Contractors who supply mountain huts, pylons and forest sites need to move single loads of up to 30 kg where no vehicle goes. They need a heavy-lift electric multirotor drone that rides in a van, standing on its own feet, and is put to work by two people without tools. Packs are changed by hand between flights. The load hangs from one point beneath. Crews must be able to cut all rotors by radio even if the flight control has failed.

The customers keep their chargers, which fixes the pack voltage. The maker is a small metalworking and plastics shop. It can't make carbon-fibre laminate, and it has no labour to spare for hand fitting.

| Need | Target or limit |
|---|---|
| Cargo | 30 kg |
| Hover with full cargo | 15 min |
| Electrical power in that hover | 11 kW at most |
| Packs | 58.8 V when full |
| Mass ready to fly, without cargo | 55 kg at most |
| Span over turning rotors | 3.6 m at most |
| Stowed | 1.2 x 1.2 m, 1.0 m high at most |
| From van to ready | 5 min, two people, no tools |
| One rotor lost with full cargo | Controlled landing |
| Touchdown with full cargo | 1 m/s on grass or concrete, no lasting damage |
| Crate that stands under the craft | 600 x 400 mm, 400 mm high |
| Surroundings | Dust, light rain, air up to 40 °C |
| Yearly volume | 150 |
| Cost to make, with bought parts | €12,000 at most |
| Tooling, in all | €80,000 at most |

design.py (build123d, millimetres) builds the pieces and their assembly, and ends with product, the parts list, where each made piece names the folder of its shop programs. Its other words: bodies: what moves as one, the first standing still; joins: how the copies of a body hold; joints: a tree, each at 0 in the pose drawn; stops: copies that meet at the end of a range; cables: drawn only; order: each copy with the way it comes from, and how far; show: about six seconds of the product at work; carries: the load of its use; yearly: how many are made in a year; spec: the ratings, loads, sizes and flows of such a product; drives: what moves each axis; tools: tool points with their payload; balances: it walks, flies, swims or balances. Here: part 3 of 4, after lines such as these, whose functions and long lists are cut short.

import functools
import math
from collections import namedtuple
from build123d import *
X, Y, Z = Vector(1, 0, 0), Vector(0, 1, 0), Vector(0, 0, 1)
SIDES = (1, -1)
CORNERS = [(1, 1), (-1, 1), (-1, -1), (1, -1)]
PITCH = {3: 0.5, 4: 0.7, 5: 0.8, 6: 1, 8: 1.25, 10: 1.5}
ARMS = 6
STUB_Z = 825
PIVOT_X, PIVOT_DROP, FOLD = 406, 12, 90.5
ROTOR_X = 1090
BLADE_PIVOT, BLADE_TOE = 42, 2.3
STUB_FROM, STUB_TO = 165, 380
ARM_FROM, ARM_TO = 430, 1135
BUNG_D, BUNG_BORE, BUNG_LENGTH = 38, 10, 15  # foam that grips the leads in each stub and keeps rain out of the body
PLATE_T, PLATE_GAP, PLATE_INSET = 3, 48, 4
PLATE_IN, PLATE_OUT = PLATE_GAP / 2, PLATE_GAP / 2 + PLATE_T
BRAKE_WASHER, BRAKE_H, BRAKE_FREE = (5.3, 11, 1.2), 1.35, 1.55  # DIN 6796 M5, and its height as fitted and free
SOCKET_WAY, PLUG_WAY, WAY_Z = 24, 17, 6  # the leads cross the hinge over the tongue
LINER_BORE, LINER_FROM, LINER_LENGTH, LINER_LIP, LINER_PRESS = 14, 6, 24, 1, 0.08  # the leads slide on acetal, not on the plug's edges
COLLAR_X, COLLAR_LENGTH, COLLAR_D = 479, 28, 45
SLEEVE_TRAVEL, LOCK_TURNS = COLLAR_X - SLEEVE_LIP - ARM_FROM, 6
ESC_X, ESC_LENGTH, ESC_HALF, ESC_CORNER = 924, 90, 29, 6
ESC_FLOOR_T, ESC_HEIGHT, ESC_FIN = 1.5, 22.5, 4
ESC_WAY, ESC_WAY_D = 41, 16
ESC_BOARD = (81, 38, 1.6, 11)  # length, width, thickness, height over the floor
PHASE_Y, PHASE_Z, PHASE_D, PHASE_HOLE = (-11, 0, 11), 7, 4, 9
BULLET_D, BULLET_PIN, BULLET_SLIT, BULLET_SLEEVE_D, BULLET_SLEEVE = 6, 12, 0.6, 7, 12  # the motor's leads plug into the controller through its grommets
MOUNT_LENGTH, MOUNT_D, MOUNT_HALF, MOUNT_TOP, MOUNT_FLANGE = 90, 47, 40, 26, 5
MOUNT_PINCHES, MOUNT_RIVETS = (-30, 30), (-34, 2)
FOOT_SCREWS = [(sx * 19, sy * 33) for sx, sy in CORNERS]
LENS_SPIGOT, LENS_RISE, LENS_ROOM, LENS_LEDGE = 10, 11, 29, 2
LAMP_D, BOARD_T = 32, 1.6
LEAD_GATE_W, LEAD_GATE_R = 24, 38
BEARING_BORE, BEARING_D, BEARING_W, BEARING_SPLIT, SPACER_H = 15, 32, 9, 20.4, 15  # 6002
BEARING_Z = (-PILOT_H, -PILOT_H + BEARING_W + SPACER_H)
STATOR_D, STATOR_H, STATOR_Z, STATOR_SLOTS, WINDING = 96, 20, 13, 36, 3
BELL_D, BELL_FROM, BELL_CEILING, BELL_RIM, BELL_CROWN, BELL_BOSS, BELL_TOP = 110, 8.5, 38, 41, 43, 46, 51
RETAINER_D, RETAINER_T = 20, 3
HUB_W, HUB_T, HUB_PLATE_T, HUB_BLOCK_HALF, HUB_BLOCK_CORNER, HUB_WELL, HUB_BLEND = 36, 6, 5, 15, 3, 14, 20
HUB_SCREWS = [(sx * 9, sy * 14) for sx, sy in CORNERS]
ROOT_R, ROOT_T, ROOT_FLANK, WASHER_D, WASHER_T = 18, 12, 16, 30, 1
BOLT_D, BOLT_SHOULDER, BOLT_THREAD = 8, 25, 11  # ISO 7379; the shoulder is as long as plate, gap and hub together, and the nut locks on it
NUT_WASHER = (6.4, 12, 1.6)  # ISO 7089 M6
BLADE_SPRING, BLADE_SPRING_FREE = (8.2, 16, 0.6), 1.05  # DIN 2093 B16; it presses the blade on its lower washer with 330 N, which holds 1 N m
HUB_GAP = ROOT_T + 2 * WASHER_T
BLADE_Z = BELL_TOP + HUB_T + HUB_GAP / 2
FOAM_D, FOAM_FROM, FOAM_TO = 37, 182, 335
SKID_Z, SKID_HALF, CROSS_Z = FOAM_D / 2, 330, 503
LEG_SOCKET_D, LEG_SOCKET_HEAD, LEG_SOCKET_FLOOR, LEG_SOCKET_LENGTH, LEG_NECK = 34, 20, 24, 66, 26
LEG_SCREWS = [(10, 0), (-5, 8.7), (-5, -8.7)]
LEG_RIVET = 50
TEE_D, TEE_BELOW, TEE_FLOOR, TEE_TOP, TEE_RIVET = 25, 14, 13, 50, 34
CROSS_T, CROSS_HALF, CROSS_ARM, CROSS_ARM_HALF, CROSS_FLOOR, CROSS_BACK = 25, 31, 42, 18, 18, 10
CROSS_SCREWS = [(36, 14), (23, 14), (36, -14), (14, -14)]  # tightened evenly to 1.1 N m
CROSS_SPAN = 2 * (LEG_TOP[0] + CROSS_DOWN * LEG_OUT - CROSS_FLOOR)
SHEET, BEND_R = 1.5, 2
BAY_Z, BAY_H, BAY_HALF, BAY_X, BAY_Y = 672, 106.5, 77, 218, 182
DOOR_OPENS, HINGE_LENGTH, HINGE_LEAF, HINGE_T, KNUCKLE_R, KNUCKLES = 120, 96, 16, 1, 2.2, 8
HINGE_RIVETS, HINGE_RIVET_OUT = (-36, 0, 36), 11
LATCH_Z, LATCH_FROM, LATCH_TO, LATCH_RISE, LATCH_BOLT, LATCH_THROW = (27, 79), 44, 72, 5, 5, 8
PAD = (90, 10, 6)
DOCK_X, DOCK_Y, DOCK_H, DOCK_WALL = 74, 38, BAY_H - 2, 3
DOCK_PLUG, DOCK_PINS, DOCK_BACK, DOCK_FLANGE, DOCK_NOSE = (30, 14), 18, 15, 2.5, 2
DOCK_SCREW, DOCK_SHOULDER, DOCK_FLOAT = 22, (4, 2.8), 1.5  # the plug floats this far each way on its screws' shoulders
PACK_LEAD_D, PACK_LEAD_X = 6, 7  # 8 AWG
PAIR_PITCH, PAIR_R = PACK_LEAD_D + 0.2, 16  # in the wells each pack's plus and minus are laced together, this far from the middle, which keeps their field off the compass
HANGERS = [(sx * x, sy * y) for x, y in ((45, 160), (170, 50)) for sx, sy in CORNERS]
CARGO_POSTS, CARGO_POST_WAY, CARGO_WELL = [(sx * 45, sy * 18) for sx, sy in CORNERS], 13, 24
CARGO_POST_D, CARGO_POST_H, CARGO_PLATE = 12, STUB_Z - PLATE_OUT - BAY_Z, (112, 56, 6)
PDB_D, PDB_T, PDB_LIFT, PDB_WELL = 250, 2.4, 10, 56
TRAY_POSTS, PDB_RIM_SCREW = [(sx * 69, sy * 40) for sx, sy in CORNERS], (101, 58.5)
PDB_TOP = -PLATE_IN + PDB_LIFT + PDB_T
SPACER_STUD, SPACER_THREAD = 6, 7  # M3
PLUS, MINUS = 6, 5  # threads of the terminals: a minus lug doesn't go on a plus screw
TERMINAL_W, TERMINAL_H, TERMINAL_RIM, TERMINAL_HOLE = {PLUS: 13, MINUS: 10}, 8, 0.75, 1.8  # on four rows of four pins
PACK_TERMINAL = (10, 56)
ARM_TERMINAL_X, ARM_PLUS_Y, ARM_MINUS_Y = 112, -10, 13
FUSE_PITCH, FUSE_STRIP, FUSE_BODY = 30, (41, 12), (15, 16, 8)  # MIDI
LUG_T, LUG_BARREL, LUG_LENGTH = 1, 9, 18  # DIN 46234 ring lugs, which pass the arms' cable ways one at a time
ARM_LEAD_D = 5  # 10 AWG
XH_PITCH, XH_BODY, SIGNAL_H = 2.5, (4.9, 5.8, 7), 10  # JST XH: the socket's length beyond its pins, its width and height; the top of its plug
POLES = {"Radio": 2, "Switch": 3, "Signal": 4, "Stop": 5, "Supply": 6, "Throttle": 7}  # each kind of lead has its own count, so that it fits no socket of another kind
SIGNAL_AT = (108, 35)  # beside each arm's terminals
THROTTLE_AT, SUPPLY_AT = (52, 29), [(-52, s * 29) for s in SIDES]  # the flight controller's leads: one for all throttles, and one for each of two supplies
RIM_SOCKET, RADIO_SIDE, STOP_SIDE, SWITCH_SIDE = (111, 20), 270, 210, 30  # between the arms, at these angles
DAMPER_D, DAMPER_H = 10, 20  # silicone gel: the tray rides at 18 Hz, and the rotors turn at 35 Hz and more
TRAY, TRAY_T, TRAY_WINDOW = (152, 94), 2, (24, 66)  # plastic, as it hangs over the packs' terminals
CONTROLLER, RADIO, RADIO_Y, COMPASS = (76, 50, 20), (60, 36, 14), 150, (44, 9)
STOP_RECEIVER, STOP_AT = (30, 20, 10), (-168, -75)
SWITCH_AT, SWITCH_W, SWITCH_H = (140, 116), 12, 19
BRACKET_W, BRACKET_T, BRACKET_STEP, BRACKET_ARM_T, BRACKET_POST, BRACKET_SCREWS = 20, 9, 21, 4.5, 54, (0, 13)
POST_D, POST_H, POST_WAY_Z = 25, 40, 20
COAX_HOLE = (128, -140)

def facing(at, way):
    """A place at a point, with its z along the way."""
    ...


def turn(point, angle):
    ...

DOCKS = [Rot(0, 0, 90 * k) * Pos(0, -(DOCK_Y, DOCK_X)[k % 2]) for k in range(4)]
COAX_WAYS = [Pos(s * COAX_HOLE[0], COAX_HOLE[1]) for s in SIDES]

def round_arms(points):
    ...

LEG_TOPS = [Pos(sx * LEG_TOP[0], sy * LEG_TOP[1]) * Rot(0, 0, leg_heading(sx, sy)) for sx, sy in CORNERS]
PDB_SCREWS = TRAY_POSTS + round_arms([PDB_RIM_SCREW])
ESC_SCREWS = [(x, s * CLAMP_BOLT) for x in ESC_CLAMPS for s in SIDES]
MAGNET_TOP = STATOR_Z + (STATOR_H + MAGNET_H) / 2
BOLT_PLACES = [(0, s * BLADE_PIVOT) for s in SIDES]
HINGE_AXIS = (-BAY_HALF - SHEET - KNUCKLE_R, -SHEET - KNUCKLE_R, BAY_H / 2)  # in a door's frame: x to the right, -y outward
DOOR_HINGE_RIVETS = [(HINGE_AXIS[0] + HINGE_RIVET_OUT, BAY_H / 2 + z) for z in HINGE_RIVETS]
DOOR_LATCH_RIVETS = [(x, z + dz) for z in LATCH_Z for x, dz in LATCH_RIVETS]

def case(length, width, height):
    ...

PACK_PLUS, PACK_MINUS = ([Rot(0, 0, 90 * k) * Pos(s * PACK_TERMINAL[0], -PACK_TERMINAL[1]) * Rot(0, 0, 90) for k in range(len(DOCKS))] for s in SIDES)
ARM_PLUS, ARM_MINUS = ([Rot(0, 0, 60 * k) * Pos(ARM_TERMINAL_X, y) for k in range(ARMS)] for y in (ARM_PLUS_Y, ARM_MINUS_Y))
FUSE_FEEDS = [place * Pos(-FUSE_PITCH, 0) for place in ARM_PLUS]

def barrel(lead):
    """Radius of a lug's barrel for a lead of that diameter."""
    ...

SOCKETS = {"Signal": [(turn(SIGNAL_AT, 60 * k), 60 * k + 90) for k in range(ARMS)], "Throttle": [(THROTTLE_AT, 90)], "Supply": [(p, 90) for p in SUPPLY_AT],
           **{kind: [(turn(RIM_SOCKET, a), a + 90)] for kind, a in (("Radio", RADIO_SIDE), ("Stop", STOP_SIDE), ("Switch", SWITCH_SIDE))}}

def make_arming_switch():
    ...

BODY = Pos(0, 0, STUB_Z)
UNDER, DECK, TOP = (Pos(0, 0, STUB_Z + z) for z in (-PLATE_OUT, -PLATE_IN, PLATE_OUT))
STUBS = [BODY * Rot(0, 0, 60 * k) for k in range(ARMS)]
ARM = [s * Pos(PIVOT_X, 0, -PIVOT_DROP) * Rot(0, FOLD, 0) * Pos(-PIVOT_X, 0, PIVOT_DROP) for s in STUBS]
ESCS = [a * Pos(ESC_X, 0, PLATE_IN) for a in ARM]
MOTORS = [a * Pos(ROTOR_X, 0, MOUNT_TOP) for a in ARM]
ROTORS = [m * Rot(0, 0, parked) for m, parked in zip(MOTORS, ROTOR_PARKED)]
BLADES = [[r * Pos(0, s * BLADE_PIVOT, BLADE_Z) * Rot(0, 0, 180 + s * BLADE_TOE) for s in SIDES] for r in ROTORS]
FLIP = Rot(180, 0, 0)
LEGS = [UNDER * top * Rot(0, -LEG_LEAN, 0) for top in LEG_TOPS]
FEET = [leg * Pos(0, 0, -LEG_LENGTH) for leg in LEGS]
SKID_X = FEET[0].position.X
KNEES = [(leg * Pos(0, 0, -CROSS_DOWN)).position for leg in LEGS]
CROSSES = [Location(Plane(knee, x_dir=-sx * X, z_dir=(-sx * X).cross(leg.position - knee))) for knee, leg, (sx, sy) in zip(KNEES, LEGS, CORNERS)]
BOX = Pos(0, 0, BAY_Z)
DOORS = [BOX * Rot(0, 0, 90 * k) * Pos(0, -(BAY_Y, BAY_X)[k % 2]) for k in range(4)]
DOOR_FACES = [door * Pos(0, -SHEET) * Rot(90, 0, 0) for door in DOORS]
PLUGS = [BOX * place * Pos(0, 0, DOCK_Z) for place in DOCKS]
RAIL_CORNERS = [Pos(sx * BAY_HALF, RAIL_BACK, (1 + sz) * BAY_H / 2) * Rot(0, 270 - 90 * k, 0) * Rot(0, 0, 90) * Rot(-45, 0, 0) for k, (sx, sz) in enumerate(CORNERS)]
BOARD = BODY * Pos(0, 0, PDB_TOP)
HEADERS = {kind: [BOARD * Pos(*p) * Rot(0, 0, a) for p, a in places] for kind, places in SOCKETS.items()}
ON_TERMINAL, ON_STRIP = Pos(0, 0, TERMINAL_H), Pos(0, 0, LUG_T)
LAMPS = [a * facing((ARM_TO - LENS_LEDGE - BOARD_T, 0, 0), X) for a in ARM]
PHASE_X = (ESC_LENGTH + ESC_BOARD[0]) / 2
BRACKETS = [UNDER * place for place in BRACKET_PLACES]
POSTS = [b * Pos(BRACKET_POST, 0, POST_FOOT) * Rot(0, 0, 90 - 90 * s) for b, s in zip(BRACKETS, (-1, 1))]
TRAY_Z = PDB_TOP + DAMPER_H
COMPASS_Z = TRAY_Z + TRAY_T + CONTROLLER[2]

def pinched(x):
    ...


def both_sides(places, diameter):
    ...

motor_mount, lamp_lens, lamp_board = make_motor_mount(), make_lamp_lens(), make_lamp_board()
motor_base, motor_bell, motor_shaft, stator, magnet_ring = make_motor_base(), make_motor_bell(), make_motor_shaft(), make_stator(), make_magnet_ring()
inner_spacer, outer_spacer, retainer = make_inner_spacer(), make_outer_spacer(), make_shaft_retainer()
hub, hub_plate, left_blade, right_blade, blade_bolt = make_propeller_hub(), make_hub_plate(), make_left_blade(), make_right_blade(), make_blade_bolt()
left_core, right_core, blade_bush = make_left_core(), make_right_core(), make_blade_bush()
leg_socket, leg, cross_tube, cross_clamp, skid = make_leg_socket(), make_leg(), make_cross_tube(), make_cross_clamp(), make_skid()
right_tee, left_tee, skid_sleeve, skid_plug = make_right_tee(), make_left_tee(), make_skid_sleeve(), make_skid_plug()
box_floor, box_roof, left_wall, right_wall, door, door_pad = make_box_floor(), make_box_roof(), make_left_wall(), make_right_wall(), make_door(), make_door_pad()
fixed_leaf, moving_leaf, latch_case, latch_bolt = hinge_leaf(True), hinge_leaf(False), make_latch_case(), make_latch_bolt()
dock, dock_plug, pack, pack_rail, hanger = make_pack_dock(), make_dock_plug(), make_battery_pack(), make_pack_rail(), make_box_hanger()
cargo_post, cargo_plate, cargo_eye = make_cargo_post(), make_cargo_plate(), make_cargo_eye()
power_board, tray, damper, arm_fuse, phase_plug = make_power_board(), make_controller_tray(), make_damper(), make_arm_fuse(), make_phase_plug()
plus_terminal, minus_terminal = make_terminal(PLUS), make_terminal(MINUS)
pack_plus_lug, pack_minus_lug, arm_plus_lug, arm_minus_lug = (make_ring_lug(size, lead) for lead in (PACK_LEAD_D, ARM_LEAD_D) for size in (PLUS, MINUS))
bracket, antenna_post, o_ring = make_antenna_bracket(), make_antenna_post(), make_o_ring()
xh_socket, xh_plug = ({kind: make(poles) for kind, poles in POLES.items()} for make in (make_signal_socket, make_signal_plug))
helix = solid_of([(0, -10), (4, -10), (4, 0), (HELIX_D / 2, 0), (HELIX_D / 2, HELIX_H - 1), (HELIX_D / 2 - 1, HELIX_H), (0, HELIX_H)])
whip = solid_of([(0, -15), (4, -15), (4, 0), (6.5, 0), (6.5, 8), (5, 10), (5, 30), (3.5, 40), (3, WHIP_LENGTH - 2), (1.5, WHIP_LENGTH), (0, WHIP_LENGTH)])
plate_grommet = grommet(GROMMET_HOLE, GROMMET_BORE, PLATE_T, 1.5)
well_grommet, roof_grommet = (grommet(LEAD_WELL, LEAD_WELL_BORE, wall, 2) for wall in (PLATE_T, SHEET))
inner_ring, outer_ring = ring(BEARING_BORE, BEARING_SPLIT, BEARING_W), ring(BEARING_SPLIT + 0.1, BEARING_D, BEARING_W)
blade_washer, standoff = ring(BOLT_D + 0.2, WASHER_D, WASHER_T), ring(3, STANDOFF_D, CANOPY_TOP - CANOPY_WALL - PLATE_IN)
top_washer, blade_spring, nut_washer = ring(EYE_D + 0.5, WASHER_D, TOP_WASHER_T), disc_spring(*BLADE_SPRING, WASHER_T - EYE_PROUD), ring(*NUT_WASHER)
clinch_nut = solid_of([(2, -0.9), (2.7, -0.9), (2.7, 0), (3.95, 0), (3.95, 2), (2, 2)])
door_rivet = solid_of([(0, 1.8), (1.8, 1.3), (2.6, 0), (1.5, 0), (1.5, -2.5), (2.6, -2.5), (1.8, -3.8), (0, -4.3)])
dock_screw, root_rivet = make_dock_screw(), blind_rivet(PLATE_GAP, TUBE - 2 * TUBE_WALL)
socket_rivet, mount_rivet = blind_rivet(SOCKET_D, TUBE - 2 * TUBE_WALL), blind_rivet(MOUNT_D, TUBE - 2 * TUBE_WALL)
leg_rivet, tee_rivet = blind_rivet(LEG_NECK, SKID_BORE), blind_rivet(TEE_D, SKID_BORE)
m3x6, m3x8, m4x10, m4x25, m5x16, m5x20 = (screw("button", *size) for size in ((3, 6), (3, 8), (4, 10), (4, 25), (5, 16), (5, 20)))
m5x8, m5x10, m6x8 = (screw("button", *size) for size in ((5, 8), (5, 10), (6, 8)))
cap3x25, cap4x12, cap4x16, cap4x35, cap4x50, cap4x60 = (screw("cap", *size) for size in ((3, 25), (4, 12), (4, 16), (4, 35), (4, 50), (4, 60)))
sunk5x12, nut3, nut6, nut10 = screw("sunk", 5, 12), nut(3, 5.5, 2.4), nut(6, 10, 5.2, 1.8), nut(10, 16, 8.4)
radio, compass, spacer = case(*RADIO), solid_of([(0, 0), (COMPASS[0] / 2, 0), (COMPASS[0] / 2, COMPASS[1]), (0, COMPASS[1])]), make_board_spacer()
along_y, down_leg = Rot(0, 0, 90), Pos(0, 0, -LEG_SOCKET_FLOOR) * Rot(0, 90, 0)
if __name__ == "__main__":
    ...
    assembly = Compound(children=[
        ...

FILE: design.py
        *[e * Pos(*p, ESC_FLOOR_T + ESC_HEIGHT - ESC_FIN) * cap4x50 for e in ESCS for p in ESC_SCREWS],  # Controller screw
        *[a * Pos(ROTOR_X, 0, 0) * motor_mount for a in ARM],  # Motor mount
        *[a * pinched(ROTOR_X + x) * cap4x16 for a in ARM for x in MOUNT_PINCHES],  # Mount pinch screw
        *[a * Pos(ROTOR_X, 0, 0) * place * mount_rivet for a in ARM for place in both_sides(MOUNT_RIVETS, MOUNT_D)],  # Mount rivet
        *[a * facing((ARM_TO, 0, 0), X) * lamp_lens for a in ARM],  # Lamp lens
        *[place * lamp_board for place in LAMPS],  # Lamp board
        *[place * FLIP * xh_socket["Signal"] for place in LAMPS],  # Lamp socket
        *[place * FLIP * xh_plug["Signal"] for place in LAMPS],  # Lamp plug
        *[m * motor_base for m in MOTORS],  # Motor base
        *[m * Pos(*p, -MOUNT_FLANGE) * FLIP * cap4x12 for m in MOTORS for p in FOOT_SCREWS],  # Motor screw
        *[m * Pos(0, 0, STATOR_Z) * stator for m in MOTORS],  # Stator
        *[m * Pos(0, 0, z) * outer_ring for m in MOTORS for z in BEARING_Z],  # Bearing outer ring
        *[m * Pos(0, 0, z) * inner_ring for m in MOTORS for z in BEARING_Z],  # Bearing inner ring
        *[m * Pos(0, 0, BEARING_Z[0] + BEARING_W) * outer_spacer for m in MOTORS],  # Outer spacer
        *[m * Pos(0, 0, BEARING_Z[0] + BEARING_W) * inner_spacer for m in MOTORS],  # Inner spacer
        *[r * motor_shaft for r in ROTORS],  # Motor shaft
        *[r * Pos(0, 0, BEARING_Z[0] - RETAINER_T) * retainer for r in ROTORS],  # Shaft retainer
        *[r * Pos(0, 0, BEARING_Z[0] - RETAINER_T) * FLIP * sunk5x12 for r in ROTORS],  # Retainer screw
        *[r * motor_bell for r in ROTORS],  # Motor bell
        *[r * Pos(0, 0, MAGNET_TOP) * magnet_ring for r in ROTORS],  # Magnet ring
        *[r * Pos(0, 0, BELL_TOP) * hub for r in ROTORS],  # Propeller hub
        *[r * Pos(0, 0, BLADE_Z + HUB_GAP / 2) * hub_plate for r in ROTORS],  # Hub plate
        *[r * Pos(*p, BLADE_Z + HUB_GAP / 2 + HUB_PLATE_T) * cap4x35 for r in ROTORS for p in HUB_SCREWS],  # Hub screw
        *[r * Pos(*p, BLADE_Z + HUB_GAP / 2 + HUB_PLATE_T) * blade_bolt for r in ROTORS for p in BOLT_PLACES],  # Blade bolt
        *[r * Pos(*p, BELL_TOP) * FLIP * nut_washer for r in ROTORS for p in BOLT_PLACES],  # Nut washer
        *[r * Pos(*p, BELL_TOP - NUT_WASHER[2]) * FLIP * nut6 for r in ROTORS for p in BOLT_PLACES],  # Blade nut
        *[r * Pos(*p, BLADE_Z - HUB_GAP / 2) * blade_washer for r in ROTORS for p in BOLT_PLACES],  # Blade washer
        *[r * Pos(*p, BLADE_Z + ROOT_T / 2) * top_washer for r in ROTORS for p in BOLT_PLACES],  # Top washer
        *[r * Pos(*p, BLADE_Z + HUB_GAP / 2) * FLIP * blade_spring for r in ROTORS for p in BOLT_PLACES],  # Blade spring
        *[b * Pos(0, 0, -ROOT_T / 2) * blade_bush for pair in BLADES for b in pair],  # Blade bush
        *[b * left_core for pair in BLADES[0::2] for b in pair],  # Left core
        *[b * right_core for pair in BLADES[1::2] for b in pair],  # Right core
        *[b * left_blade for pair in BLADES[0::2] for b in pair],  # Left blade
        *[b * right_blade for pair in BLADES[1::2] for b in pair],  # Right blade
        *[place * leg_socket for place in LEGS],  # Leg socket
        *[DECK * top * Pos(*p) * m4x10 for top in LEG_TOPS for p in LEG_SCREWS],  # Leg screw
        *[place * down_leg * leg for place in LEGS],  # Leg
        *[place * facing((-LEG_NECK / 2, 0, -LEG_RIVET), -X) * leg_rivet for place in LEGS],  # Leg rivet
        *[place * right_tee for place in FEET[0::2]],  # Right tee
        *[place * left_tee for place in FEET[1::2]],  # Left tee
        *[place * facing((-TEE_D / 2, 0, TEE_RIVET), -X) * tee_rivet for place in FEET],  # Tee rivet
        *[place * cross_clamp for place in CROSSES],  # Cross clamp
        *[place * Pos(*p, CROSS_T / 2) * cap3x25 for place in CROSSES for p in CROSS_SCREWS],  # Cross screw
        *[Pos(-CROSS_SPAN / 2, s * KNEES[0].Y, CROSS_Z) * cross_tube for s in SIDES],  # Cross tube
        *[Pos(s * SKID_X, -SKID_HALF, SKID_Z) * along_y * skid for s in SIDES],  # Skid
        *[Pos(sx * SKID_X, sy * FOAM_FROM, SKID_Z) * Rot(0, 0, 90 * sy) * skid_sleeve for sx, sy in CORNERS],  # Skid sleeve
        *[facing((sx * SKID_X, sy * SKID_HALF, SKID_Z), sy * Y) * skid_plug for sx, sy in CORNERS],  # Skid plug
        BOX * Pos(0, 0, -SHEET) * box_floor,  # Box floor-1
        BOX * Pos(0, 0, BAY_H) * box_roof,  # Box roof-1
        *[BOX * Rot(0, 0, a) * left_wall for a in (0, 180)],  # Left wall
        *[BOX * Rot(0, 0, a) * right_wall for a in (0, 180)],  # Right wall
        *[BOX * Pos(*p, BAY_H) * FLIP * clinch_nut for p in HANGERS],  # Hanger nut
        *[BOX * Pos(*p, BAY_H + SHEET) * hanger for p in HANGERS],  # Box hanger
        *[DECK * Pos(*p) * m4x25 for p in HANGERS],  # Hanger screw
        BOX * dock,  # Pack dock-1
        *[place * dock_plug for place in PLUGS],  # Dock plug
        *[place * facing((s * DOCK_SCREW, 0, 0), -Y) * dock_screw for place in PLUGS for s in SIDES],  # Dock screw
        *[place * corner * pack_rail for place in DOORS for corner in RAIL_CORNERS],  # Pack rail
        *[BOX * place * pack for place in DOCKS],  # Battery pack
        *[face * Pos(0, 0, -SHEET) * door for face in DOOR_FACES],  # Door
        *[face * Pos(0, BAY_H / 2, -SHEET - PAD[2]) * door_pad for face in DOOR_FACES],  # Door pad
        *[place * Pos(*HINGE_AXIS) * fixed_leaf for place in DOORS],  # Wall leaf
        *[place * Pos(*HINGE_AXIS) * moving_leaf for place in DOORS],  # Door leaf
        *[place * Pos(*HINGE_AXIS) * facing((KNUCKLE_R - HINGE_T, HINGE_RIVET_OUT, z), -X) * door_rivet for place in DOORS for z in HINGE_RIVETS],  # Wall rivet

        *[face * Pos(*p, HINGE_T) * door_rivet for face in DOOR_FACES for p in DOOR_HINGE_RIVETS + DOOR_LATCH_RIVETS],  # Door rivet
        *[face * Pos(0, z) * latch_case for face in DOOR_FACES for z in LATCH_Z],  # Latch case
        *[face * Pos(0, z, LATCH_RISE) * latch_bolt for face in DOOR_FACES for z in LATCH_Z],  # Latch bolt
        *[BOX * Pos(*p) * cargo_post for p in CARGO_POSTS],  # Cargo post
        *[DECK * Pos(*p) * m5x16 for p in CARGO_POSTS],  # Post top screw
        *[BOX * Pos(*p, -SHEET - CARGO_PLATE[2]) * FLIP * m5x20 for p in CARGO_POSTS],  # Post foot screw
        BOX * Pos(0, 0, -SHEET - CARGO_PLATE[2]) * cargo_plate,  # Cargo plate-1
        BOX * Pos(0, 0, -SHEET - CARGO_PLATE[2]) * FLIP * cargo_eye,  # Cargo eye-1
        BOX * Pos(0, 0, -SHEET) * nut10,  # Cargo nut-1
        *[DECK * Pos(*p) * spacer for p in PDB_SCREWS],  # Board spacer
        *[UNDER * Pos(*p) * FLIP * nut3 for p in PDB_SCREWS],  # Spacer nut
        BODY * Pos(0, 0, PDB_TOP - PDB_T) * power_board,  # Power board-1
        *[BOARD * place * plus_terminal for place in PACK_PLUS + FUSE_FEEDS + ARM_PLUS],  # Plus terminal
        *[BOARD * place * minus_terminal for place in PACK_MINUS + ARM_MINUS],  # Minus terminal
        *[BOARD * place * ON_TERMINAL * Pos(FUSE_PITCH / 2, 0) * arm_fuse for place in FUSE_FEEDS],  # Arm fuse
        *[BOARD * place * ON_TERMINAL * pack_plus_lug for place in PACK_PLUS],  # Pack plus lug
        *[BOARD * place * ON_TERMINAL * pack_minus_lug for place in PACK_MINUS],  # Pack minus lug
        *[BOARD * place * ON_TERMINAL * ON_STRIP * arm_plus_lug for place in ARM_PLUS],  # Arm plus lug
        *[BOARD * place * ON_TERMINAL * arm_minus_lug for place in ARM_MINUS],  # Arm minus lug
        *[BOARD * place * ON_TERMINAL * ON_STRIP * m6x8 for place in PACK_PLUS + FUSE_FEEDS + [p * ON_STRIP for p in ARM_PLUS]],  # Plus screw
        *[BOARD * place * ON_TERMINAL * ON_STRIP * m5x8 for place in PACK_MINUS + ARM_MINUS],  # Minus screw
        *[place * xh_socket["Signal"] for place in HEADERS["Signal"]],  # Signal socket
        *[place * xh_plug["Signal"] for place in HEADERS["Signal"]],  # Signal plug
        *[place * xh_socket["Throttle"] for place in HEADERS["Throttle"]],  # Throttle socket
        *[place * xh_plug["Throttle"] for place in HEADERS["Throttle"]],  # Throttle plug
        *[place * xh_socket["Supply"] for place in HEADERS["Supply"]],  # Supply socket
        *[place * xh_plug["Supply"] for place in HEADERS["Supply"]],  # Supply plug
        *[place * xh_socket["Radio"] for place in HEADERS["Radio"]],  # Radio socket
        *[place * xh_plug["Radio"] for place in HEADERS["Radio"]],  # Radio plug
        *[place * xh_socket["Stop"] for place in HEADERS["Stop"]],  # Stop socket
        *[place * xh_plug["Stop"] for place in HEADERS["Stop"]],  # Stop plug
        *[place * xh_socket["Switch"] for place in HEADERS["Switch"]],  # Switch socket
        *[place * xh_plug["Switch"] for place in HEADERS["Switch"]],  # Switch plug
        *[BODY * Pos(*p, PDB_TOP) * damper for p in TRAY_POSTS],  # Damper
        *[BODY * Pos(*p, PDB_TOP) * m3x8 for p in round_arms([PDB_RIM_SCREW])],  # Board screw
        BODY * Pos(0, 0, TRAY_Z) * tray,  # Controller tray-1
        *[BODY * Pos(*p, TRAY_Z + TRAY_T) * m3x6 for p in TRAY_POSTS],  # Tray screw
        BODY * Pos(0, 0, TRAY_Z + TRAY_T) * case(*CONTROLLER),  # Flight controller-1
        DECK * Pos(0, -RADIO_Y) * radio,  # Radio-1
        DECK * Pos(0, RADIO_Y) * radio,  # Satellite receiver-1
        DECK * Pos(*STOP_AT) * case(*STOP_RECEIVER),  # Stop receiver-1
        BODY * Pos(0, 0, COMPASS_Z) * compass,  # Compass-1
        UNDER * Pos(*SWITCH_AT) * make_arming_switch(),  # Arming switch-1
        *[UNDER * place * plate_grommet for place in COAX_WAYS],  # Plate grommet
        UNDER * well_grommet,  # Well grommet-1
        BOX * Pos(0, 0, BAY_H) * roof_grommet,  # Roof grommet-1
        *[place * bracket for place in BRACKETS],  # Antenna bracket
        *[place * Pos(x, 0, PLATE_T) * m4x10 for place in BRACKETS for x in BRACKET_SCREWS],  # Bracket screw
        *[place * antenna_post for place in POSTS],  # Antenna post
        *[place * Pos(0, 0, POST_H) * helix for place in POSTS],  # Satellite antenna
        *[place * Pos(0, 0, -BRACKET_ARM_T) * FLIP * whip for place in POSTS],  # Whip antenna
    ])


# ======== Product

def of(name, k=0, count=1):
    """The copies of a piece that belong to the k-th arm, leg or door."""
    return [f"{name}-{k * count + i + 1}" for i in range(count)]


def one(name, k=0):
    return f"{name}-{k + 1}"


def every(k, *pieces):
    return [copy for p in pieces for copy in (of(p, k) if isinstance(p, str) else of(p[0], k, p[1]))]


def spot(place, point=(0, 0, 0)):
    return [round(v, 3) + 0 for v in (place * Pos(Vector(point))).position]


def way(place, direction):
    return [round(v, 6) + 0 for v in (place * Pos(Vector(direction))).position - place.position]


def put(copies, place=BODY, direction=Z, travel=60):
    return {"put": [copies] if isinstance(copies, str) else copies, "from": way(place, direction), "travel": travel}


def from_both_sides(copies, place, travel=25):
    return [put(copies[i::2], place, s * Y, travel) for i, s in enumerate(SIDES)]


def group(name, first, *steps):
    return {"group": name, "steps": [{"put": [first]}, *steps]}


def blades(k):
    return of(("Left blade", "Right blade")[k % 2], k // 2, 2)


def cores(k):
    return of(("Left core", "Right core")[k % 2], k // 2, 2)


def tee(k):
    return one(("Right tee", "Left tee")[k % 2], k // 2)


BLACK, GREY, HARD = "#1a1b1e anodised", "#1d1e21 paint", "aluminium 7075-T6"


def made(folder, material="aluminium 6061-T6", finish=BLACK, **more):
    return {"folder": folder, "material": material, "finish": finish, **more}


def bought(name, finish, material, grams, **more):
    return {"bought": name, "finish": finish, "material": material, "grams": grams, **more}


def standard(name, finish="blackened steel"):
    return {"bought": name, "finish": finish}


def thread(male, d, start, end, pitch=None):
    return {"male": male, "d": d, "pitch": pitch or PITCH[d], "from": list(start), "to": list(end)}


def rivet(length):
    return bought(f"blind rivet 4x{length}, stainless", "stainless steel", "stainless steel 304", 1.2, set=True)


def terminal(size, amps, grams):
    return bought(f"solder-in screw terminal M{size}, 16 pins, {amps} A", "tin", "brass C360", grams, threads=[thread(False, size, (0, 0, TERMINAL_H), (0, 0, 0))])


def ring_lug(size, area):
    return bought(f"crimped ring lug DIN 46234 {size}-{area}, tinned", "tin", "copper", area / 2.5)


def jst_xh(part, poles):
    return bought(f"JST XH {part}, {poles} poles, 3 A", "white plastic", "PA6", poles / 8)


MOTOR = "frameless outrunner motor 96 x 20, 36 slots, 42 magnets, 100 rpm/V, 58.8 V 120 A"
STRIP_HINGE, SPRING_BOLT = "strip hinge 96 x 32 with 120 degree stop, aluminium", "spring bolt latch, 5 mm bolt"
PIECES = {
    "Lower plate": made("lower_plate"), "Upper plate": made("upper_plate"), "Canopy": made("canopy", "ABS", "#a50f22 paint"),
    "Root socket": made("root_socket"), "Stub clamp": made("clamp_half"), "Controller saddle": made("clamp_half"), "Stub tube": made("stub_tube", HARD),
    "Lead bung": made("lead_bung", "foam", "black plastic"), "Hinge socket": made("hinge_socket", HARD), "Hinge plug": made("hinge_plug", HARD),
    "Hinge bush": made("hinge_bush", "phosphor bronze", "bronze"), "Hinge pin": made("hinge_pin", "alloy steel 42CrMo4", "blackened steel"),
    "Lead liner": made("lead_liner", "acetal (POM)", "black plastic"),
    "Lock sleeve": made("lock_sleeve"), "Arm collar": made("arm_collar"), "Arm tube": made("arm_tube", HARD),
    "Controller strap": made("controller_strap"), "Controller floor": made("controller_floor", "aluminium 5052-H32"), "Controller housing": made("controller_housing"),
    "Motor mount": made("motor_mount"), "Lamp lens": made("lamp_lens", "PC", "white plastic"), "Lamp board": made("lamp_board", "FR4", "white plastic"),
    "Motor base": made("motor_base"), "Motor bell": made("motor_bell"), "Motor shaft": made("motor_shaft", "stainless steel 303", "stainless steel"),
    "Outer spacer": made("outer_spacer", finish="aluminium"), "Inner spacer": made("inner_spacer", finish="aluminium"),
    "Shaft retainer": made("shaft_retainer", "stainless steel 303", "stainless steel"), "Propeller hub": made("propeller_hub"), "Hub plate": made("hub_plate"),
    "Left blade": made("left_blade", "PA6-GF30", "#1b1d22 plastic"), "Right blade": made("right_blade", "PA6-GF30", "#1b1d22 plastic"),
    "Left core": made("left_core", "PA6-GF30", "#1b1d22 plastic"), "Right core": made("right_core", "PA6-GF30", "#1b1d22 plastic"), "Blade bush": made("blade_bush", "phosphor bronze", "bronze"),
    "Leg socket": made("leg_socket"), "Leg": made("leg", HARD), "Right tee": made("right_tee"), "Left tee": made("left_tee"), "Cross clamp": made("cross_clamp"),
    "Cross tube": made("cross_tube", HARD), "Skid": made("skid", HARD), "Skid sleeve": made("skid_sleeve", "foam", "#2c2b2a plastic"), "Skid plug": made("skid_plug", "ABS", "black plastic"),
    "Box floor": made("box_floor", "aluminium 5052-H32", GREY), "Box roof": made("box_roof", "aluminium 5052-H32", GREY), "Door": made("door", "aluminium 5052-H32", GREY),
    "Left wall": made("left_wall", "aluminium 5052-H32", GREY), "Right wall": made("right_wall", "aluminium 5052-H32", GREY),
    "Door pad": made("door_pad", "foam", "black plastic"), "Box hanger": made("box_hanger"), "Pack dock": made("pack_dock", "PA12", "black plastic"),
    "Pack rail": made("pack_rail", "ABS", "black plastic"),
    "Cargo post": made("cargo_post"), "Cargo plate": made("cargo_plate"), "Power board": made("power_board", "FR4", "green plastic"),
    "Controller tray": made("controller_tray", "PC V0", "black plastic"), "Antenna bracket": made("antenna_bracket"), "Antenna post": made("antenna_post"),

    "Stator": bought(MOTOR, "copper", "electrical steel M270-35A", 640),
    "Magnet ring": bought(MOTOR, "steel", "mild steel S235", 200),
    "Controller board": bought("brushless speed controller module for 14S, 120 A, 100 V transistors, sensorless, opto-isolated signals, 6 mm phase sockets", "green plastic", "FR4", 75),
    "Phase plug": bought("6 mm slotted bullet plug with sleeve, 120 A", "black plastic", "brass C360", 4),
    "Battery pack": bought("semi-solid lithium NMC pack 14S 51.8 V 16.5 Ah, 5C and 10C peak, with 200 A fuse, thermistor and a protection board that limits the charging current",
                           "black plastic", "ABS", 4250),
    "Dock plug": bought("floating blind-mate anti-spark battery plug, polarised and finger-proof, 100 V 175 A, with 8 AWG leads", "black plastic", "PA6-GF30", 28),
    "Dock screw": bought("shoulder screw for plastics 3x8, shoulder 4 x 2.8, head 10", "zinc steel", "cold-heading steel C10C", 1.6, threads=[thread(True, 3, (0, 0, 0), (0, 0, -8), -1.3)]),
    "Plus terminal": terminal(PLUS, 250, 10), "Minus terminal": terminal(MINUS, 180, 6),
    "Pack plus lug": ring_lug(PLUS, 10), "Pack minus lug": ring_lug(MINUS, 10), "Arm plus lug": ring_lug(PLUS, 6), "Arm minus lug": ring_lug(MINUS, 6),
    "Arm fuse": bought("bolt-down fuse MIDI 100 A 70 V, M6", "black plastic", "copper", 8),
    "Lamp socket": jst_xh("board socket", POLES["Signal"]), "Lamp plug": jst_xh("cable plug", POLES["Signal"]),
    **{f"{kind} socket": jst_xh("board socket", poles) for kind, poles in POLES.items()}, **{f"{kind} plug": jst_xh("cable plug", poles) for kind, poles in POLES.items()},
    "Flight controller": bought("flight controller with gyroscopes, accelerometers and barometer, two supply inputs, steering by tilt with free heading after loss of a rotor, 5 V 3 W", "dark grey plastic", "ABS", 90),
    "Radio": bought("control and telemetry radio, 12 V 3 W", "black plastic", "ABS", 45),
    "Stop receiver": bought("radio stop receiver with latching relay, 12 V 0.5 W", "black plastic", "ABS", 12),
    "Satellite receiver": bought("dual-antenna RTK receiver, 5 V 1 W", "black plastic", "ABS", 40),
    "Compass": bought("compass module, 5 V 0.1 W", "black plastic", "ABS", 15),
    "Satellite antenna": bought("helical GNSS antenna, M8 stud", "black plastic", "ABS", 14, threads=[thread(True, 8, (0, 0, 0), (0, 0, -10))]),
    "Whip antenna": bought("whip antenna 2.4 GHz, M8 stud", "black plastic", "ABS", 16, threads=[thread(True, 8, (0, 0, 0), (0, 0, -15))]),
    "Damper": bought("silicone gel bobbin mount 10 x 20, M3, 0.4 N/mm", "black rubber", "silicone", 3,
                     threads=[thread(True, 3, (0, 0, 0), (0, 0, -8)), thread(False, 3, (0, 0, DAMPER_H), (0, 0, DAMPER_H - 6))]),
    "Board spacer": bought("nylon hex spacer M3 x 10, male and female", "black plastic", "PA6", 0.3,
                           threads=[thread(True, 3, (0, 0, 0), (0, 0, -SPACER_STUD)), thread(False, 3, (0, 0, PDB_LIFT), (0, 0, PDB_LIFT - SPACER_THREAD))]),
    "Arming switch": bought("snap-in latching push button 12 x 12, 24 V 1 A", "black plastic", "PA6", 4),
    "Grommet": bought("cable grommet 16 x 13 with sleeve", "black rubber", "rubber", 1), "Phase grommet": bought("cable grommet 9 x 7", "black rubber", "rubber", 0.3),
    "Plate grommet": bought("cable grommet 10 x 6.5 for 3 mm", "black rubber", "rubber", 0.5),
    "Well grommet": bought("cable grommet 50 x 44 for 3 mm", "black rubber", "rubber", 5), "Roof grommet": bought("cable grommet 50 x 44 for 1.5 mm", "black rubber", "rubber", 4),
    "Wall leaf": bought(STRIP_HINGE, GREY, "aluminium 5052-H32", 8), "Door leaf": bought(STRIP_HINGE, GREY, "aluminium 5052-H32", 6),
    "Latch case": bought(SPRING_BOLT, BLACK, "aluminium 6061-T6", 5), "Latch bolt": bought(SPRING_BOLT, "blackened steel", "stainless steel 304", 10),
    "Cargo eye": bought("lifting eye bolt DIN 580 M10, 230 kg", "blackened steel", "mild steel S235", 105, threads=[thread(True, 10, (0, 0, 0), (0, 0, -17))]),
    "Blade bolt": bought("shoulder screw ISO 7379 8x25, M6", "stainless steel", "alloy steel 42CrMo4", 17,
                         threads=[thread(True, 6, (0, 0, -BOLT_SHOULDER), (0, 0, -BOLT_SHOULDER - BOLT_THREAD))]),
    "Blade washer": bought("nylon washer 8.2 x 30 x 1", "black plastic", "PA6", 0.7), "Top washer": bought("nylon washer 16.5 x 30 x 0.8", "black plastic", "PA6", 0.4),
    "Blade spring": bought(f"disc spring DIN 2093 B16, {BLADE_SPRING_FREE} high when free", "blackened steel", "spring steel", 0.7), "Nut washer": standard("ISO7089 M6"),
    "Root rivet": rivet(10), "Socket rivet": rivet(8), "Mount rivet": rivet(10), "Leg rivet": rivet(10), "Tee rivet": rivet(10),
    "Bearing outer ring": standard("BEARING 6002", "steel"), "Bearing inner ring": standard("BEARING 6002", "steel"),
    "Brake washer": bought(f"conical spring washer DIN 6796 M5, {BRAKE_FREE} high when free, zinc flake", "blackened steel", "spring steel", 0.7),
    "Brake screw": standard("ISO7380 M5x10"), "Sleeve ring": standard("ORING 39.5x2", "black rubber"),
    "Canopy standoff": standard("STANDOFF M3x8", "zinc steel"), "Hanger nut": standard("CLINCH M4", "zinc steel"),
    "Canopy screw": standard("ISO7380 M3x6", "#a50f22 paint"), "Tray screw": standard("ISO7380 M3x6"), "Board screw": standard("ISO7380 M3x8"),
    "Root screw": standard("ISO7380 M4x10"), "Leg screw": standard("ISO7380 M4x10"), "Bracket screw": standard("ISO7380 M4x10"), "Collar screw": standard("ISO7380 M4x10", "stainless steel"),
    "Clamp bolt": standard("ISO4762 M4x60"), "Hanger screw": standard("ISO7380 M4x25"), "Post top screw": standard("ISO7380 M5x16"), "Post foot screw": standard("ISO7380 M5x20"),
    "Root pinch screw": standard("ISO4762 M4x16"), "Socket pinch screw": standard("ISO4762 M4x16"), "Collar pinch screw": standard("ISO4762 M4x16"), "Mount pinch screw": standard("ISO4762 M4x16"),
    "Motor screw": standard("ISO4762 M4x12"), "Hub screw": standard("ISO4762 M4x35"), "Controller screw": standard("ISO4762 M4x50"), "Cross screw": standard("ISO4762 M3x25", "stainless steel"),
    "Retainer screw": standard("ISO10642 M5x12"), "Wall rivet": standard("RIVET 3x2.5"), "Door rivet": standard("RIVET 3x2.5"),
    "Plus screw": standard("ISO7380 M6x8", "zinc steel"), "Minus screw": standard("ISO7380 M5x8", "zinc steel"),
    "Clamp nut": standard("CLINCH M4", "zinc steel"), "Blade nut": standard("ISO7040 M6"), "Cargo nut": standard("ISO4032 M10"), "Spacer nut": standard("ISO4032 M3"),
}

BODIES, JOINS, JOINTS, STOPS, DRIVES, CABLES, BUILD = {"frame": ["Lower plate-1"]}, [], [], [], [], [], []


def join(first, others, how):
    JOINS.extend([first, other, how] for other in ([others] if isinstance(others, str) else others))


def cable(d, colour, *stretches):
    """Each stretch: a body, its frame, and points with the cable's direction there."""
    CABLES.append({"d": d, "finish": f"{colour} rubber", "through": [[body, spot(place, p), way(place, Vector(v).normalized())] for body, place, *points in stretches for p, v in points]})


# Rails
#   51.8 V (58.8 full), 210 A in a loaded hover and 610 A for seconds at full thrust: four fused packs, dock plugs (155 A each at most), their 8 AWG leads,
#     which rise through the middle and are screwed on top of the power board; its suppressors conduct from 67 V and clamp under the 100 V of all parts on this rail
#   51.8 V, 35 A hovering and 102 A at most for each arm: a 100 A fuse in the plus and two stop transistors in the minus, screw terminals, two 10 AWG leads,
#     speed controller, three bullet plugs and phase leads (115 A at most), stator; an arm's leads are drawn through with their lugs and plugs on,
#     wear a braided sleeve across the hinge, and are as long as the folded arm needs; their slack lies in the stub when it is raised
#   12 V, 0.9 A from the power board: six lamps, through the arms' signal leads and the controllers, the radio and the stop receiver
#   5 V, 1 A, twice, from two converters of the power board and on two plugs: flight controller, which runs on either, and feeds the compass and the satellite receiver
# Signals
#   six throttle outputs of the flight controller: power board, signal lead, opto-coupler of the speed controller; the motors have no brake or encoder
#   pack voltage and the state of the stop loop from the power board, and each controller's current over its signal lead: flight controller
#   stop loop: the arming switch and the stop receiver's relay, in series, enable the stop transistors; either cuts all six drives without the flight controller,
#     and the relay is closed only from a distance, so that the drives are dead while anyone stands between the rotors
#   plugs on the power board, by poles: radio 2, arming switch 3, arms 4, stop receiver 5, the flight controller's supplies 6 and its throttles 7; like plugs have their supply on like pins
#   two satellite antennas to the receiver, one whip to the radio and one to the stop receiver, on coaxial leads
for k, (stub, arm, motor, rotor) in enumerate(zip(STUBS, ARM, MOTORS, ROTORS)):
    n = k + 1
    fold, lock, spin = f"fold {n}", f"lock {n}", f"rotor {n}"
    raised = {fold: FOLD}
    BODIES[f"arm {n}"] = every(k, "Arm tube", "Hinge plug", ("Hinge bush", 2), "Lead liner", "Arm collar", ("Collar screw", 4), "Collar pinch screw", ("Controller saddle", 2), ("Controller strap", 2),
                               "Controller floor", "Grommet", ("Phase grommet", 3), "Controller housing", "Controller board", ("Controller screw", 4), "Motor mount", ("Mount pinch screw", 2), ("Mount rivet", 4),
                               ("Phase plug", 3), "Lamp lens", "Lamp board", "Lamp socket", "Lamp plug", "Motor base", ("Motor screw", 4), "Stator", ("Bearing outer ring", 2), "Outer spacer")
    BODIES[f"sleeve {n}"] = every(k, "Lock sleeve", "Sleeve ring")
    BODIES[f"propeller {n}"] = every(k, "Motor bell", "Magnet ring", "Motor shaft", ("Bearing inner ring", 2), "Inner spacer", "Shaft retainer", "Retainer screw", "Propeller hub", "Hub plate",
                                     ("Hub screw", 4), ("Blade bolt", 2), ("Blade nut", 2), ("Nut washer", 2), ("Blade washer", 2), ("Top washer", 2), ("Blade spring", 2))
    JOINTS += [{"name": fold, "type": "hinge", "on": "frame", "moves": f"arm {n}", "at": spot(stub, (PIVOT_X, 0, -PIVOT_DROP)), "axis": way(stub, -Y), "range": [0, FOLD]},
               {"name": lock, "type": "turn-slide", "on": f"arm {n}", "moves": f"sleeve {n}", "at": spot(arm, (COLLAR_X, 0, 0)), "axis": way(arm, -X), "range": [0, SLEEVE_TRAVEL],
                "after": raised, "holds_by": [one("Sleeve ring", k), one("Arm tube", k)]},
               {"name": spin, "type": "hinge", "on": f"arm {n}", "moves": f"propeller {n}", "at": spot(motor), "axis": way(motor, Z * SIDES[k % 2]), "after": raised}]
    STOPS += [{"joint": fold, "at": at, "between": [one("Hinge plug", k), one("Hinge socket", k)]} for at in (0, FOLD)]
    # loaded, the craft hovers at 2,650 rpm and 5.4 N m; the peak torque turns the propeller at 3,750 rpm for 255 N
    DRIVES.append({"joint": spin, "by": [one("Stator", k), one("Magnet ring", k)], "rated": 7, "peak": 11, "speed": 4200 * 6, "brake": False})
    for i, (blade, core, bush, s) in enumerate(zip(blades(k), cores(k), of("Blade bush", k, 2), SIDES)):
        name = f"{n}{'ab'[i]}"
        BODIES[f"blade {name}"] = [blade, core, bush]
        join(core, bush, "overmould")
        join(blade, [core, bush], "overmould")  # here two shots keep each wall under 4.5
        BUILD.append(group(f"blade {name}", bush, put(core, motor, Z, 15), put(blade, motor, Z, 20)))  # in the two moulds
        JOINTS.append({"name": f"swing {name}", "type": "hinge", "on": f"propeller {n}", "moves": f"blade {name}", "at": spot(BLADES[k][i]), "axis": way(motor, -s * Z),
                       "range": [0, 180 + 2 * BLADE_TOE], "after": raised, "holds_by": [of("Blade spring", k, 2)[i], bush]})
        STOPS.append({"joint": f"swing {name}", "at": 0, "between": [blade, one("Propeller hub", k)]})

    join(one("Stub tube", k), every(k, "Root socket", "Hinge socket", ("Stub clamp", 2)), "clamp")
    join(one("Stub tube", k), one("Lead bung", k), "press")
    join(one("Root socket", k), of("Root rivet", k, 4), "stake")
    join(one("Hinge pin", k), one("Brake screw", k), "glue")  # threadlocker
    join(one("Hinge socket", k), of("Socket rivet", k, 4), "stake")  # all rivets of 4 are blind ones, pulled from outside
    join(one("Hinge plug", k), every(k, ("Hinge bush", 2), "Lead liner"), "press")
    join(one("Arm tube", k), every(k, "Hinge plug", "Lamp lens"), "glue")  # epoxy for the plug; soft sealant for the lens, so that it can be pulled
    join(one("Arm tube", k), every(k, "Arm collar", "Motor mount", ("Controller saddle", 2), ("Controller strap", 2)), "clamp")
    join(one("Motor mount", k), of("Mount rivet", k, 4), "stake")
    join(one("Lamp lens", k), one("Lamp board", k), "glue")
    join(one("Controller housing", k), one("Controller board", k), "glue")  # potted; the two are changed together
    join(one("Motor base", k), one("Stator", k), "glue")
    join(one("Motor base", k), of("Bearing outer ring", k, 2), "press")
    join(one("Motor bell", k), one("Magnet ring", k), "glue")
    join(one("Motor shaft", k), every(k, "Motor bell", ("Bearing inner ring", 2)), "press")
    join(one("Motor shaft", k), one("Retainer screw", k), "glue")  # threadlocker, as on every screw in metal that has no locknut
    join(one("Motor bell", k), of("Hub screw", k, 4), "glue")  # threadlocker
    join(one("Motor base", k), of("Motor screw", k, 4), "glue")  # threadlocker
    join(one("Lamp board", k), one("Lamp socket", k), "solder")
    join(one("Lamp socket", k), one("Lamp plug", k), "press")  # plugged in by hand
    join(one("Controller board", k), of("Phase plug", k, 3), "press")  # plugged in by hand

    outer, inner = of("Bearing outer ring", k, 2), of("Bearing inner ring", k, 2)
    BUILD += [
        group(f"stub {n}", one("Stub tube", k), put(one("Hinge socket", k), stub, X, 80), *from_both_sides(of("Socket rivet", k, 4), stub), put(one("Socket pinch screw", k), stub, Y, 30),
              put(one("Root socket", k), stub, -X, 140), *from_both_sides(of("Root rivet", k, 4), stub), put(one("Root pinch screw", k), stub, Y, 30), put(one("Lead bung", k), stub, -X, 25)),
        group(f"bell {n}", one("Motor bell", k), put(one("Magnet ring", k), motor, -Z, 40), put(one("Motor shaft", k), motor, Z, 60)),
        group(f"motor {n}", one("Motor base", k), put(one("Stator", k), motor, Z, 40), put([outer[1], inner[1]], motor, -Z, 45), put(one("Outer spacer", k), motor, -Z, 35),
              put(f"@bell {n}", motor, Z, 50), put(one("Inner spacer", k), motor, -Z, 35), put([outer[0], inner[0]], motor, -Z, 20),
              put(one("Shaft retainer", k), motor, -Z, 10), put(one("Retainer screw", k), motor, -Z, 20)),
        group(f"plug {n}", one("Hinge plug", k), *from_both_sides(of("Hinge bush", k, 2), arm), put(one("Lead liner", k), arm, -X, 45)),
        group(f"sleeve {n}", one("Lock sleeve", k), put(one("Sleeve ring", k), arm, -X, 55)),
        group(f"lamp {n}", one("Lamp lens", k), put(one("Lamp board", k), arm, -X, 15), put(one("Lamp socket", k), arm, -X, 15), put(one("Lamp plug", k), arm, -X, 15)),
        group(f"controller {n}", one("Controller housing", k), put(of("Phase grommet", k, 3), arm, X, 10), put(one("Controller board", k), arm, -Z, 25)),
        group(f"floor {n}", one("Controller floor", k), put(one("Grommet", k), arm, -Z, 12)),
        group(f"arm {n}", one("Arm tube", k), put(one("Arm collar", k), arm, -X, 90), put(f"@sleeve {n}", arm, -X, 60), put(f"@plug {n}", arm, -X, 90),
              *from_both_sides(of("Collar screw", k, 4), arm), put(one("Collar pinch screw", k), arm, Y, 30),
              put(of("Controller saddle", k, 2), arm, Z, 30), put(of("Controller strap", k, 2), arm, -Z, 30), put(f"@floor {n}", arm, Z, 20), put(f"@controller {n}", arm, Z, 20),
              put(of("Controller screw", k, 4), arm, Z, 60), put(one("Motor mount", k), arm, X, 100), *from_both_sides(of("Mount rivet", k, 4), arm),
              put(of("Mount pinch screw", k, 2), arm, Y, 30), put(of("Phase plug", k, 3), arm, X, 18), put(f"@motor {n}", arm, Z, 30), put(of("Motor screw", k, 4), arm, -Z, 20),
              put(f"@lamp {n}", arm, X, 20)),
        group(f"propeller {n}", one("Propeller hub", k), put(of("Blade washer", k, 2), motor, Z, 20), put(f"@blade {n}a", rotor, Z, 40), put(f"@blade {n}b", rotor, -Y, 60),
              put(of("Top washer", k, 2), motor, Z, 10), put(of("Blade spring", k, 2), motor, Z, 10), put(one("Hub plate", k), motor, Z, 10), put(of("Blade bolt", k, 2), motor, Z, 45),
              put(of("Nut washer", k, 2), motor, -Z, 20), put(of("Blade nut", k, 2), motor, -Z, 20))]

    lug_x, lug_z = ARM_TERMINAL_X + LUG_LENGTH, PDB_TOP + TERMINAL_H + barrel(ARM_LEAD_D) - LUG_T / 2
    way_x, board_z, over, under = ESC_X + ESC_WAY, PLATE_IN + ESC_FLOOR_T + ESC_BOARD[3], WAY_Z + 1.5, WAY_Z - 2.5
    liner_end = PIVOT_X + LINER_FROM + LINER_LENGTH
    for s, colour, y, z in ((1, "black", ARM_MINUS_Y, lug_z), (-1, "red", ARM_PLUS_Y, lug_z + LUG_T)):
        cable(ARM_LEAD_D, colour, ("frame", stub, ((lug_x, y, z), X), ((STUB_FROM, s * 2.5, 1.2), X), ((STUB_FROM + BUNG_LENGTH, s * 2.5, 1.2), X), ((PIVOT_X - 1, s * 2.7, over), X)),
              (f"arm {n}", arm, ((PIVOT_X + 1, s * 2.7, over), X), ((liner_end, s * 2.7, over), X), ((way_x - 20, s * 2.7, -4), X), ((way_x, s * 2.7, 16), Z), ((way_x, s * 2.7, board_z), Z)))
    cable(3.5, "black", ("frame", stub, ((*SIGNAL_AT, PDB_TOP + SIGNAL_H), Z), ((SIGNAL_AT[0] + 12, SIGNAL_AT[1] - 5, 11), X - Y * 0.5), ((STUB_FROM - 18, 10, -4), X - Y * 0.9),
                         ((STUB_FROM, 0, -2.6), X), ((STUB_FROM + BUNG_LENGTH, 0, -2.6), X), ((PIVOT_X - 1, 0, under), X)),
          (f"arm {n}", arm, ((PIVOT_X + 1, 0, under), X), ((liner_end, 0, under), X), (((ARM_FROM + way_x) / 2, 10, 0), X), ((way_x - 20, 0, 1), X), ((way_x - 4, 0, 17), Z),
           ((way_x - 4, 0, board_z), Z)))
    for y, colour in ((-0.8, "red"), (0.8, "black")):
        cable(1.5, colour, (f"arm {n}", arm, ((way_x + 4.5, y, board_z), -Z), ((way_x + 4.5, y, 12), -Z), ((way_x + 16, y, 0), X), ((ARM_TO - LENS_LEDGE - BOARD_T - SIGNAL_H, y, 0), X)))
    for y in PHASE_Y:
        in_gate = y * (LEAD_GATE_W - 2 * PHASE_D) / 2 / PHASE_Y[-1]
        cable(PHASE_D, "black", (f"arm {n}", arm, ((ESC_X + PHASE_X + BULLET_SLEEVE, y, PLATE_IN + ESC_FLOOR_T + PHASE_Z), X),
                                 ((ROTOR_X - BELL_D / 2, in_gate, MOUNT_TOP + 4), X), ((ROTOR_X - LEAD_GATE_R - 3, in_gate, MOUNT_TOP + STATOR_Z - WINDING), X + Z * 1.3)))

for k, (place, face) in enumerate(zip(DOORS, DOOR_FACES)):
    n = k + 1
    rivets, bolts = of("Door rivet", k, 7), [f"{n}{c}" for c in "ab"]
    BODIES[f"door {n}"] = every(k, "Door", "Door pad", "Door leaf", ("Latch case", 2)) + rivets
    JOINTS.append({"name": f"open {n}", "type": "hinge", "on": "frame", "moves": f"door {n}", "at": spot(place, HINGE_AXIS), "axis": [0, 0, -1], "range": [0, DOOR_OPENS],
                   "after": {f"draw {b}": LATCH_THROW for b in bolts}, "holds_by": "hand"})
    for b, z, bolt, body in zip(bolts, LATCH_Z, of("Latch bolt", k, 2), of("Latch case", k, 2)):
        BODIES[f"bolt {b}"] = [bolt]
        JOINTS.append({"name": f"draw {b}", "type": "slide", "on": f"door {n}", "moves": f"bolt {b}", "at": spot(face, (LATCH_TO, z, LATCH_RISE)), "axis": way(face, -X),
                       "range": [0, LATCH_THROW], "holds_by": [body, bolt]})
    join(one("Door", k), one("Door pad", k), "glue")
    rails = of("Pack rail", k, 4)
    join("Box roof-1", rails[:2], "glue")
    join("Box floor-1", rails[2:], "glue")
    join(one("Battery pack", k), rails[2:], "rests")  # the door's pad also keeps it on its plug
    BUILD.append(group(f"door {n}", one("Door", k), put(every(k, "Door leaf", "Wall leaf"), face, Z, 20), put(every(k, ("Latch case", 2), ("Latch bolt", 2)), face, Z, 20),
                       put(rivets, face, Z, 10), put(one("Door pad", k), face, -Z, 10)))
    for s, colour, terminal_place in ((1, "red", PACK_PLUS[k]), (-1, "black", PACK_MINUS[k])):
        x, rise = s * PACK_LEAD_X, (DOCK_Y - 5, DOCK_X - 16)[k % 2]
        lug_z = TERMINAL_H + barrel(PACK_LEAD_D) - LUG_T / 2
        laced, bend = (s * PAIR_PITCH / 2, -PAIR_R), PACK_TERMINAL[1] - LUG_LENGTH - PAIR_R
        cable(PACK_LEAD_D, colour, ("frame", PLUGS[k], ((x, DOCK_BACK, 0), Y), ((x, rise, rise - DOCK_BACK), Z)),
              ("frame", Rot(0, 0, 90 * k), ((*laced, BAY_Z + BAY_H), Z), ((*laced, STUB_Z + PDB_TOP + lug_z - bend), Z)),
              ("frame", BOARD * terminal_place, ((LUG_LENGTH, 0, lug_z), -X)))

HEADER_Z, CONTROLLER_Z, RADIO_TOP = PDB_TOP + SIGNAL_H, TRAY_Z + TRAY_T + CONTROLLER[2] / 2, RADIO[2] - PLATE_IN
for x, y in (THROTTLE_AT, *SUPPLY_AT):
    cable(3.5, "black", ("frame", BODY, ((x, y, HEADER_Z), Z), ((x, y, CONTROLLER_Z - 15), Z), ((math.copysign(CONTROLLER[0] / 2, x), 0.75 * y, CONTROLLER_Z), -x * X - y * Y)))
for s in SIDES:
    cable(3, "black", ("frame", BODY, ((0, s * CONTROLLER[1] / 2, CONTROLLER_Z), s * Y), ((0, s * (RADIO_Y - 24), CONTROLLER_Z), s * Y), ((0, s * RADIO_Y, RADIO_TOP), -Z)))
    cable(1.5, "red" if s > 0 else "black", ("frame", BODY, ((SWITCH_AT[0] + 2 * s, SWITCH_AT[1], SWITCH_H - PLATE_OUT), Z), ((114 + 2 * s, 94 - 2 * s, 18), -X - Y),
                                             ((*turn((RIM_SOCKET[0], RIM_SOCKET[1] - XH_PITCH * s), SWITCH_SIDE), HEADER_Z), -Z)))
for angle, top, d, apart in ((RADIO_SIDE, Vector(RIM_SOCKET[1], -RADIO_Y, RADIO_TOP), 1.5, XH_PITCH), (STOP_SIDE, Vector(*STOP_AT, STOP_RECEIVER[2] - PLATE_IN), 2.5, 3 * XH_PITCH)):
    for s, colour in zip(SIDES, ("black", "red")):
        aside = Y.rotate(Axis.Z, angle) * apart / 2 * s
        plug, unit = Vector(*turn(RIM_SOCKET, angle), HEADER_Z) + aside, Vector(top.X, top.Y, HEADER_Z) + aside
        cable(d, colour, ("frame", BODY, (plug, Z), ((plug + unit) / 2 + Z * 18, unit - plug), (top + aside, -Z)))
cable(2.5, "black", ("frame", BODY, ((-14, CONTROLLER[1] / 2, CONTROLLER_Z), Y), ((-12, 48, CONTROLLER_Z + 7), Z), ((0, COMPASS[0] / 2, COMPASS_Z + COMPASS[1] / 2), -Y)))
for s, post in zip(SIDES, POSTS):
    for up, stud, unit in ((-1, POST_H - 10, 1), (1, 15 - BRACKET_ARM_T, -1)):
        side = lambda x, y, z: (s * x, y, z)
        lane, low = 1.2 * up, 5 - PLATE_IN
        if unit > 0:
            run = [(side(138, -80, low), Y), (side(138, 70, low), Y), (side(90, 121, low), -s * X), (side(RADIO[0] / 2, RADIO_Y, low + 2), -s * X)]
        elif s > 0:
            run = [((90, -119, low), -X), ((RADIO[0] / 2, -RADIO_Y, low + 2), -X)]
        else:
            run = [((STOP_AT[0] + 8, STOP_AT[1] - STOP_RECEIVER[1] / 2, low), Y)]
        cable(2, "black", ("frame", post, ((0, 0, stud), up * Z), ((0, 7, POST_WAY_Z - lane), Y), ((0, POST_D / 2, POST_WAY_Z - lane), Y)),
              ("frame", BODY, (side(170, -164 + lane, -26), -Z), (side(146, -152 + lane, -39), side(-2, 1, 0)), (side(COAX_HOLE[0] + lane, COAX_HOLE[1], -PLATE_OUT), Z),
               (side(COAX_HOLE[0] + 3 * unit, COAX_HOLE[1] + 12, -13), Y), *run))

for k in range(4):
    join(one("Leg", k), [one("Leg socket", k), tee(k)], "glue")
    join(one("Leg socket", k), one("Leg rivet", k), "stake")
    join(tee(k), one("Tee rivet", k), "stake")
    join(one("Cross clamp", k), [one("Leg", k), one("Cross tube", k // 2)], "clamp")
    join(one("Skid", int(CORNERS[k][0] < 0)), [tee(k), one("Skid plug", k)], "glue")
    join(one("Skid", int(CORNERS[k][0] < 0)), one("Skid sleeve", k), "press")
WALLS = of("Left wall", 0, 2) + of("Right wall", 0, 2)
join("Box floor-1", WALLS, "weld")
join("Box roof-1", WALLS, "weld")
join("Box roof-1", of("Hanger nut", 0, 8), "press")
join("Box floor-1", "Pack dock-1", "glue")
join("Cargo eye-1", "Cargo nut-1", "glue")  # threadlocker
join("Upper plate-1", of("Canopy standoff", 0, ARMS), "press")
join("Lower plate-1", of("Clamp nut", 0, 2 * ARMS), "press")
RECEIVERS = ["Radio-1", "Satellite receiver-1", "Stop receiver-1"]
join("Lower plate-1", RECEIVERS, "glue")  # foam tape
PLUSES, MINUSES = len(PACK_PLUS + FUSE_FEEDS + ARM_PLUS), len(PACK_MINUS + ARM_MINUS)
TERMINALS, PLUS_SCREWS, MINUS_SCREWS = of("Plus terminal", 0, PLUSES) + of("Minus terminal", 0, MINUSES), of("Plus screw", 0, PLUSES), of("Minus screw", 0, MINUSES)
join("Power board-1", TERMINALS, "solder")
join("Lower plate-1", "Arming switch-1", "snap")
BOARD_SOCKETS, BOARD_PLUGS = ([copy for kind, places in SOCKETS.items() for copy in of(f"{kind} {part}", 0, len(places))] for part in ("socket", "plug"))
join("Power board-1", BOARD_SOCKETS, "solder")
for header, plug in zip(BOARD_SOCKETS, BOARD_PLUGS):
    join(header, plug, "press")  # plugged in by hand
join("Flight controller-1", ["Controller tray-1", "Compass-1"], "glue")  # foam tape


def leg_frame(i):
    """Two legs on their cross tube."""
    steps = []
    for k in (2 * i, 2 * i + 1):
        steps += [put(one("Cross clamp", k), CROSSES[k], -X, 40), put(one("Leg", k), LEGS[k], Z, 560), put(of("Cross screw", k, 4), CROSSES[k], Z, 35),
                  put(one("Leg socket", k), LEGS[k], Z, 50), put(one("Leg rivet", k), LEGS[k], -X, 15), put(tee(k), LEGS[k], -Z, 50), put(one("Tee rivet", k), LEGS[k], -X, 15)]
    return group(f"legs {i + 1}", one("Cross tube", i), *steps)


BUILD += [leg_frame(0), leg_frame(1),
          group("dock", "Pack dock-1", *[step for k in range(4) for step in (put(one("Dock plug", k), PLUGS[k], -Y, 25), put(of("Dock screw", k, 2), PLUGS[k], -Y, 15))]),
          group("roof", "Box roof-1", put(of("Hanger nut", 0, 8), BOX, -Z, 5)),
          group("cargo", "Cargo plate-1", put("Cargo eye-1", BOX, -Z, 25), put("Cargo nut-1", BOX, Z, 20)),
          group("box", "Box floor-1", put(WALLS, BOX, Z, 20), put("@roof", BOX, Z, 20), put("@dock", BOX, X, 340), put(of("Cargo post", 0, 4), BOX, Z, 140), put("@cargo", BOX, -Z, 20),
                put(of("Post foot screw", 0, 4), BOX, -Z, 25), put(of("Box hanger", 0, 8), BOX, Z, 10), put("Roof grommet-1", BOX, Z, 10),
                *[put(of("Pack rail", k, 4), DOORS[k], -Y, 125) for k in range(4)]),
          group("lid", "Upper plate-1", put(of("Canopy standoff", 0, ARMS), BODY, -Z, 12)),
          group("power", "Power board-1", put(TERMINALS + BOARD_SOCKETS, BODY, Z, 15))]

ORDER = BUILD + [{"put": ["Lower plate-1"]}, put(of("Clamp nut", 0, 2 * ARMS), BODY, -Z, 20), put(of("Board spacer", 0, len(PDB_SCREWS))),
                 put(of("Spacer nut", 0, len(PDB_SCREWS)), BODY, -Z, 10), put(["Arming switch-1", "Well grommet-1", *of("Plate grommet", 0, 2)], BODY, -Z, 25)]
for k in range(ARMS):
    ORDER += [put(of("Stub clamp", k, 2)[1]), put(f"@stub {k + 1}"), put(of("Root screw", k, 8)[4:], BODY, -Z, 15), put(of("Stub clamp", k, 2)[0])]
ORDER += [put("@box", BODY, -Z), put(of("Hanger screw", 0, 8) + of("Post top screw", 0, 4)),
          *[{"put": [f"@legs {i + 1}"], "path": [[0, 0, -6], [0, 400 * s, 0]]} for i, s in enumerate(SIDES)], put(of("Leg screw", 0, 12)), put(of("Skid", 0, 2), BODY, Y, 540)]
for side, ends in ((Y, slice(0, 2)), (-Y, slice(2, 4))):
    ORDER += [put(of("Skid plug", 0, 4)[ends], BODY, side, 20), put(of("Skid sleeve", 0, 4)[ends], BODY, side, 170)]
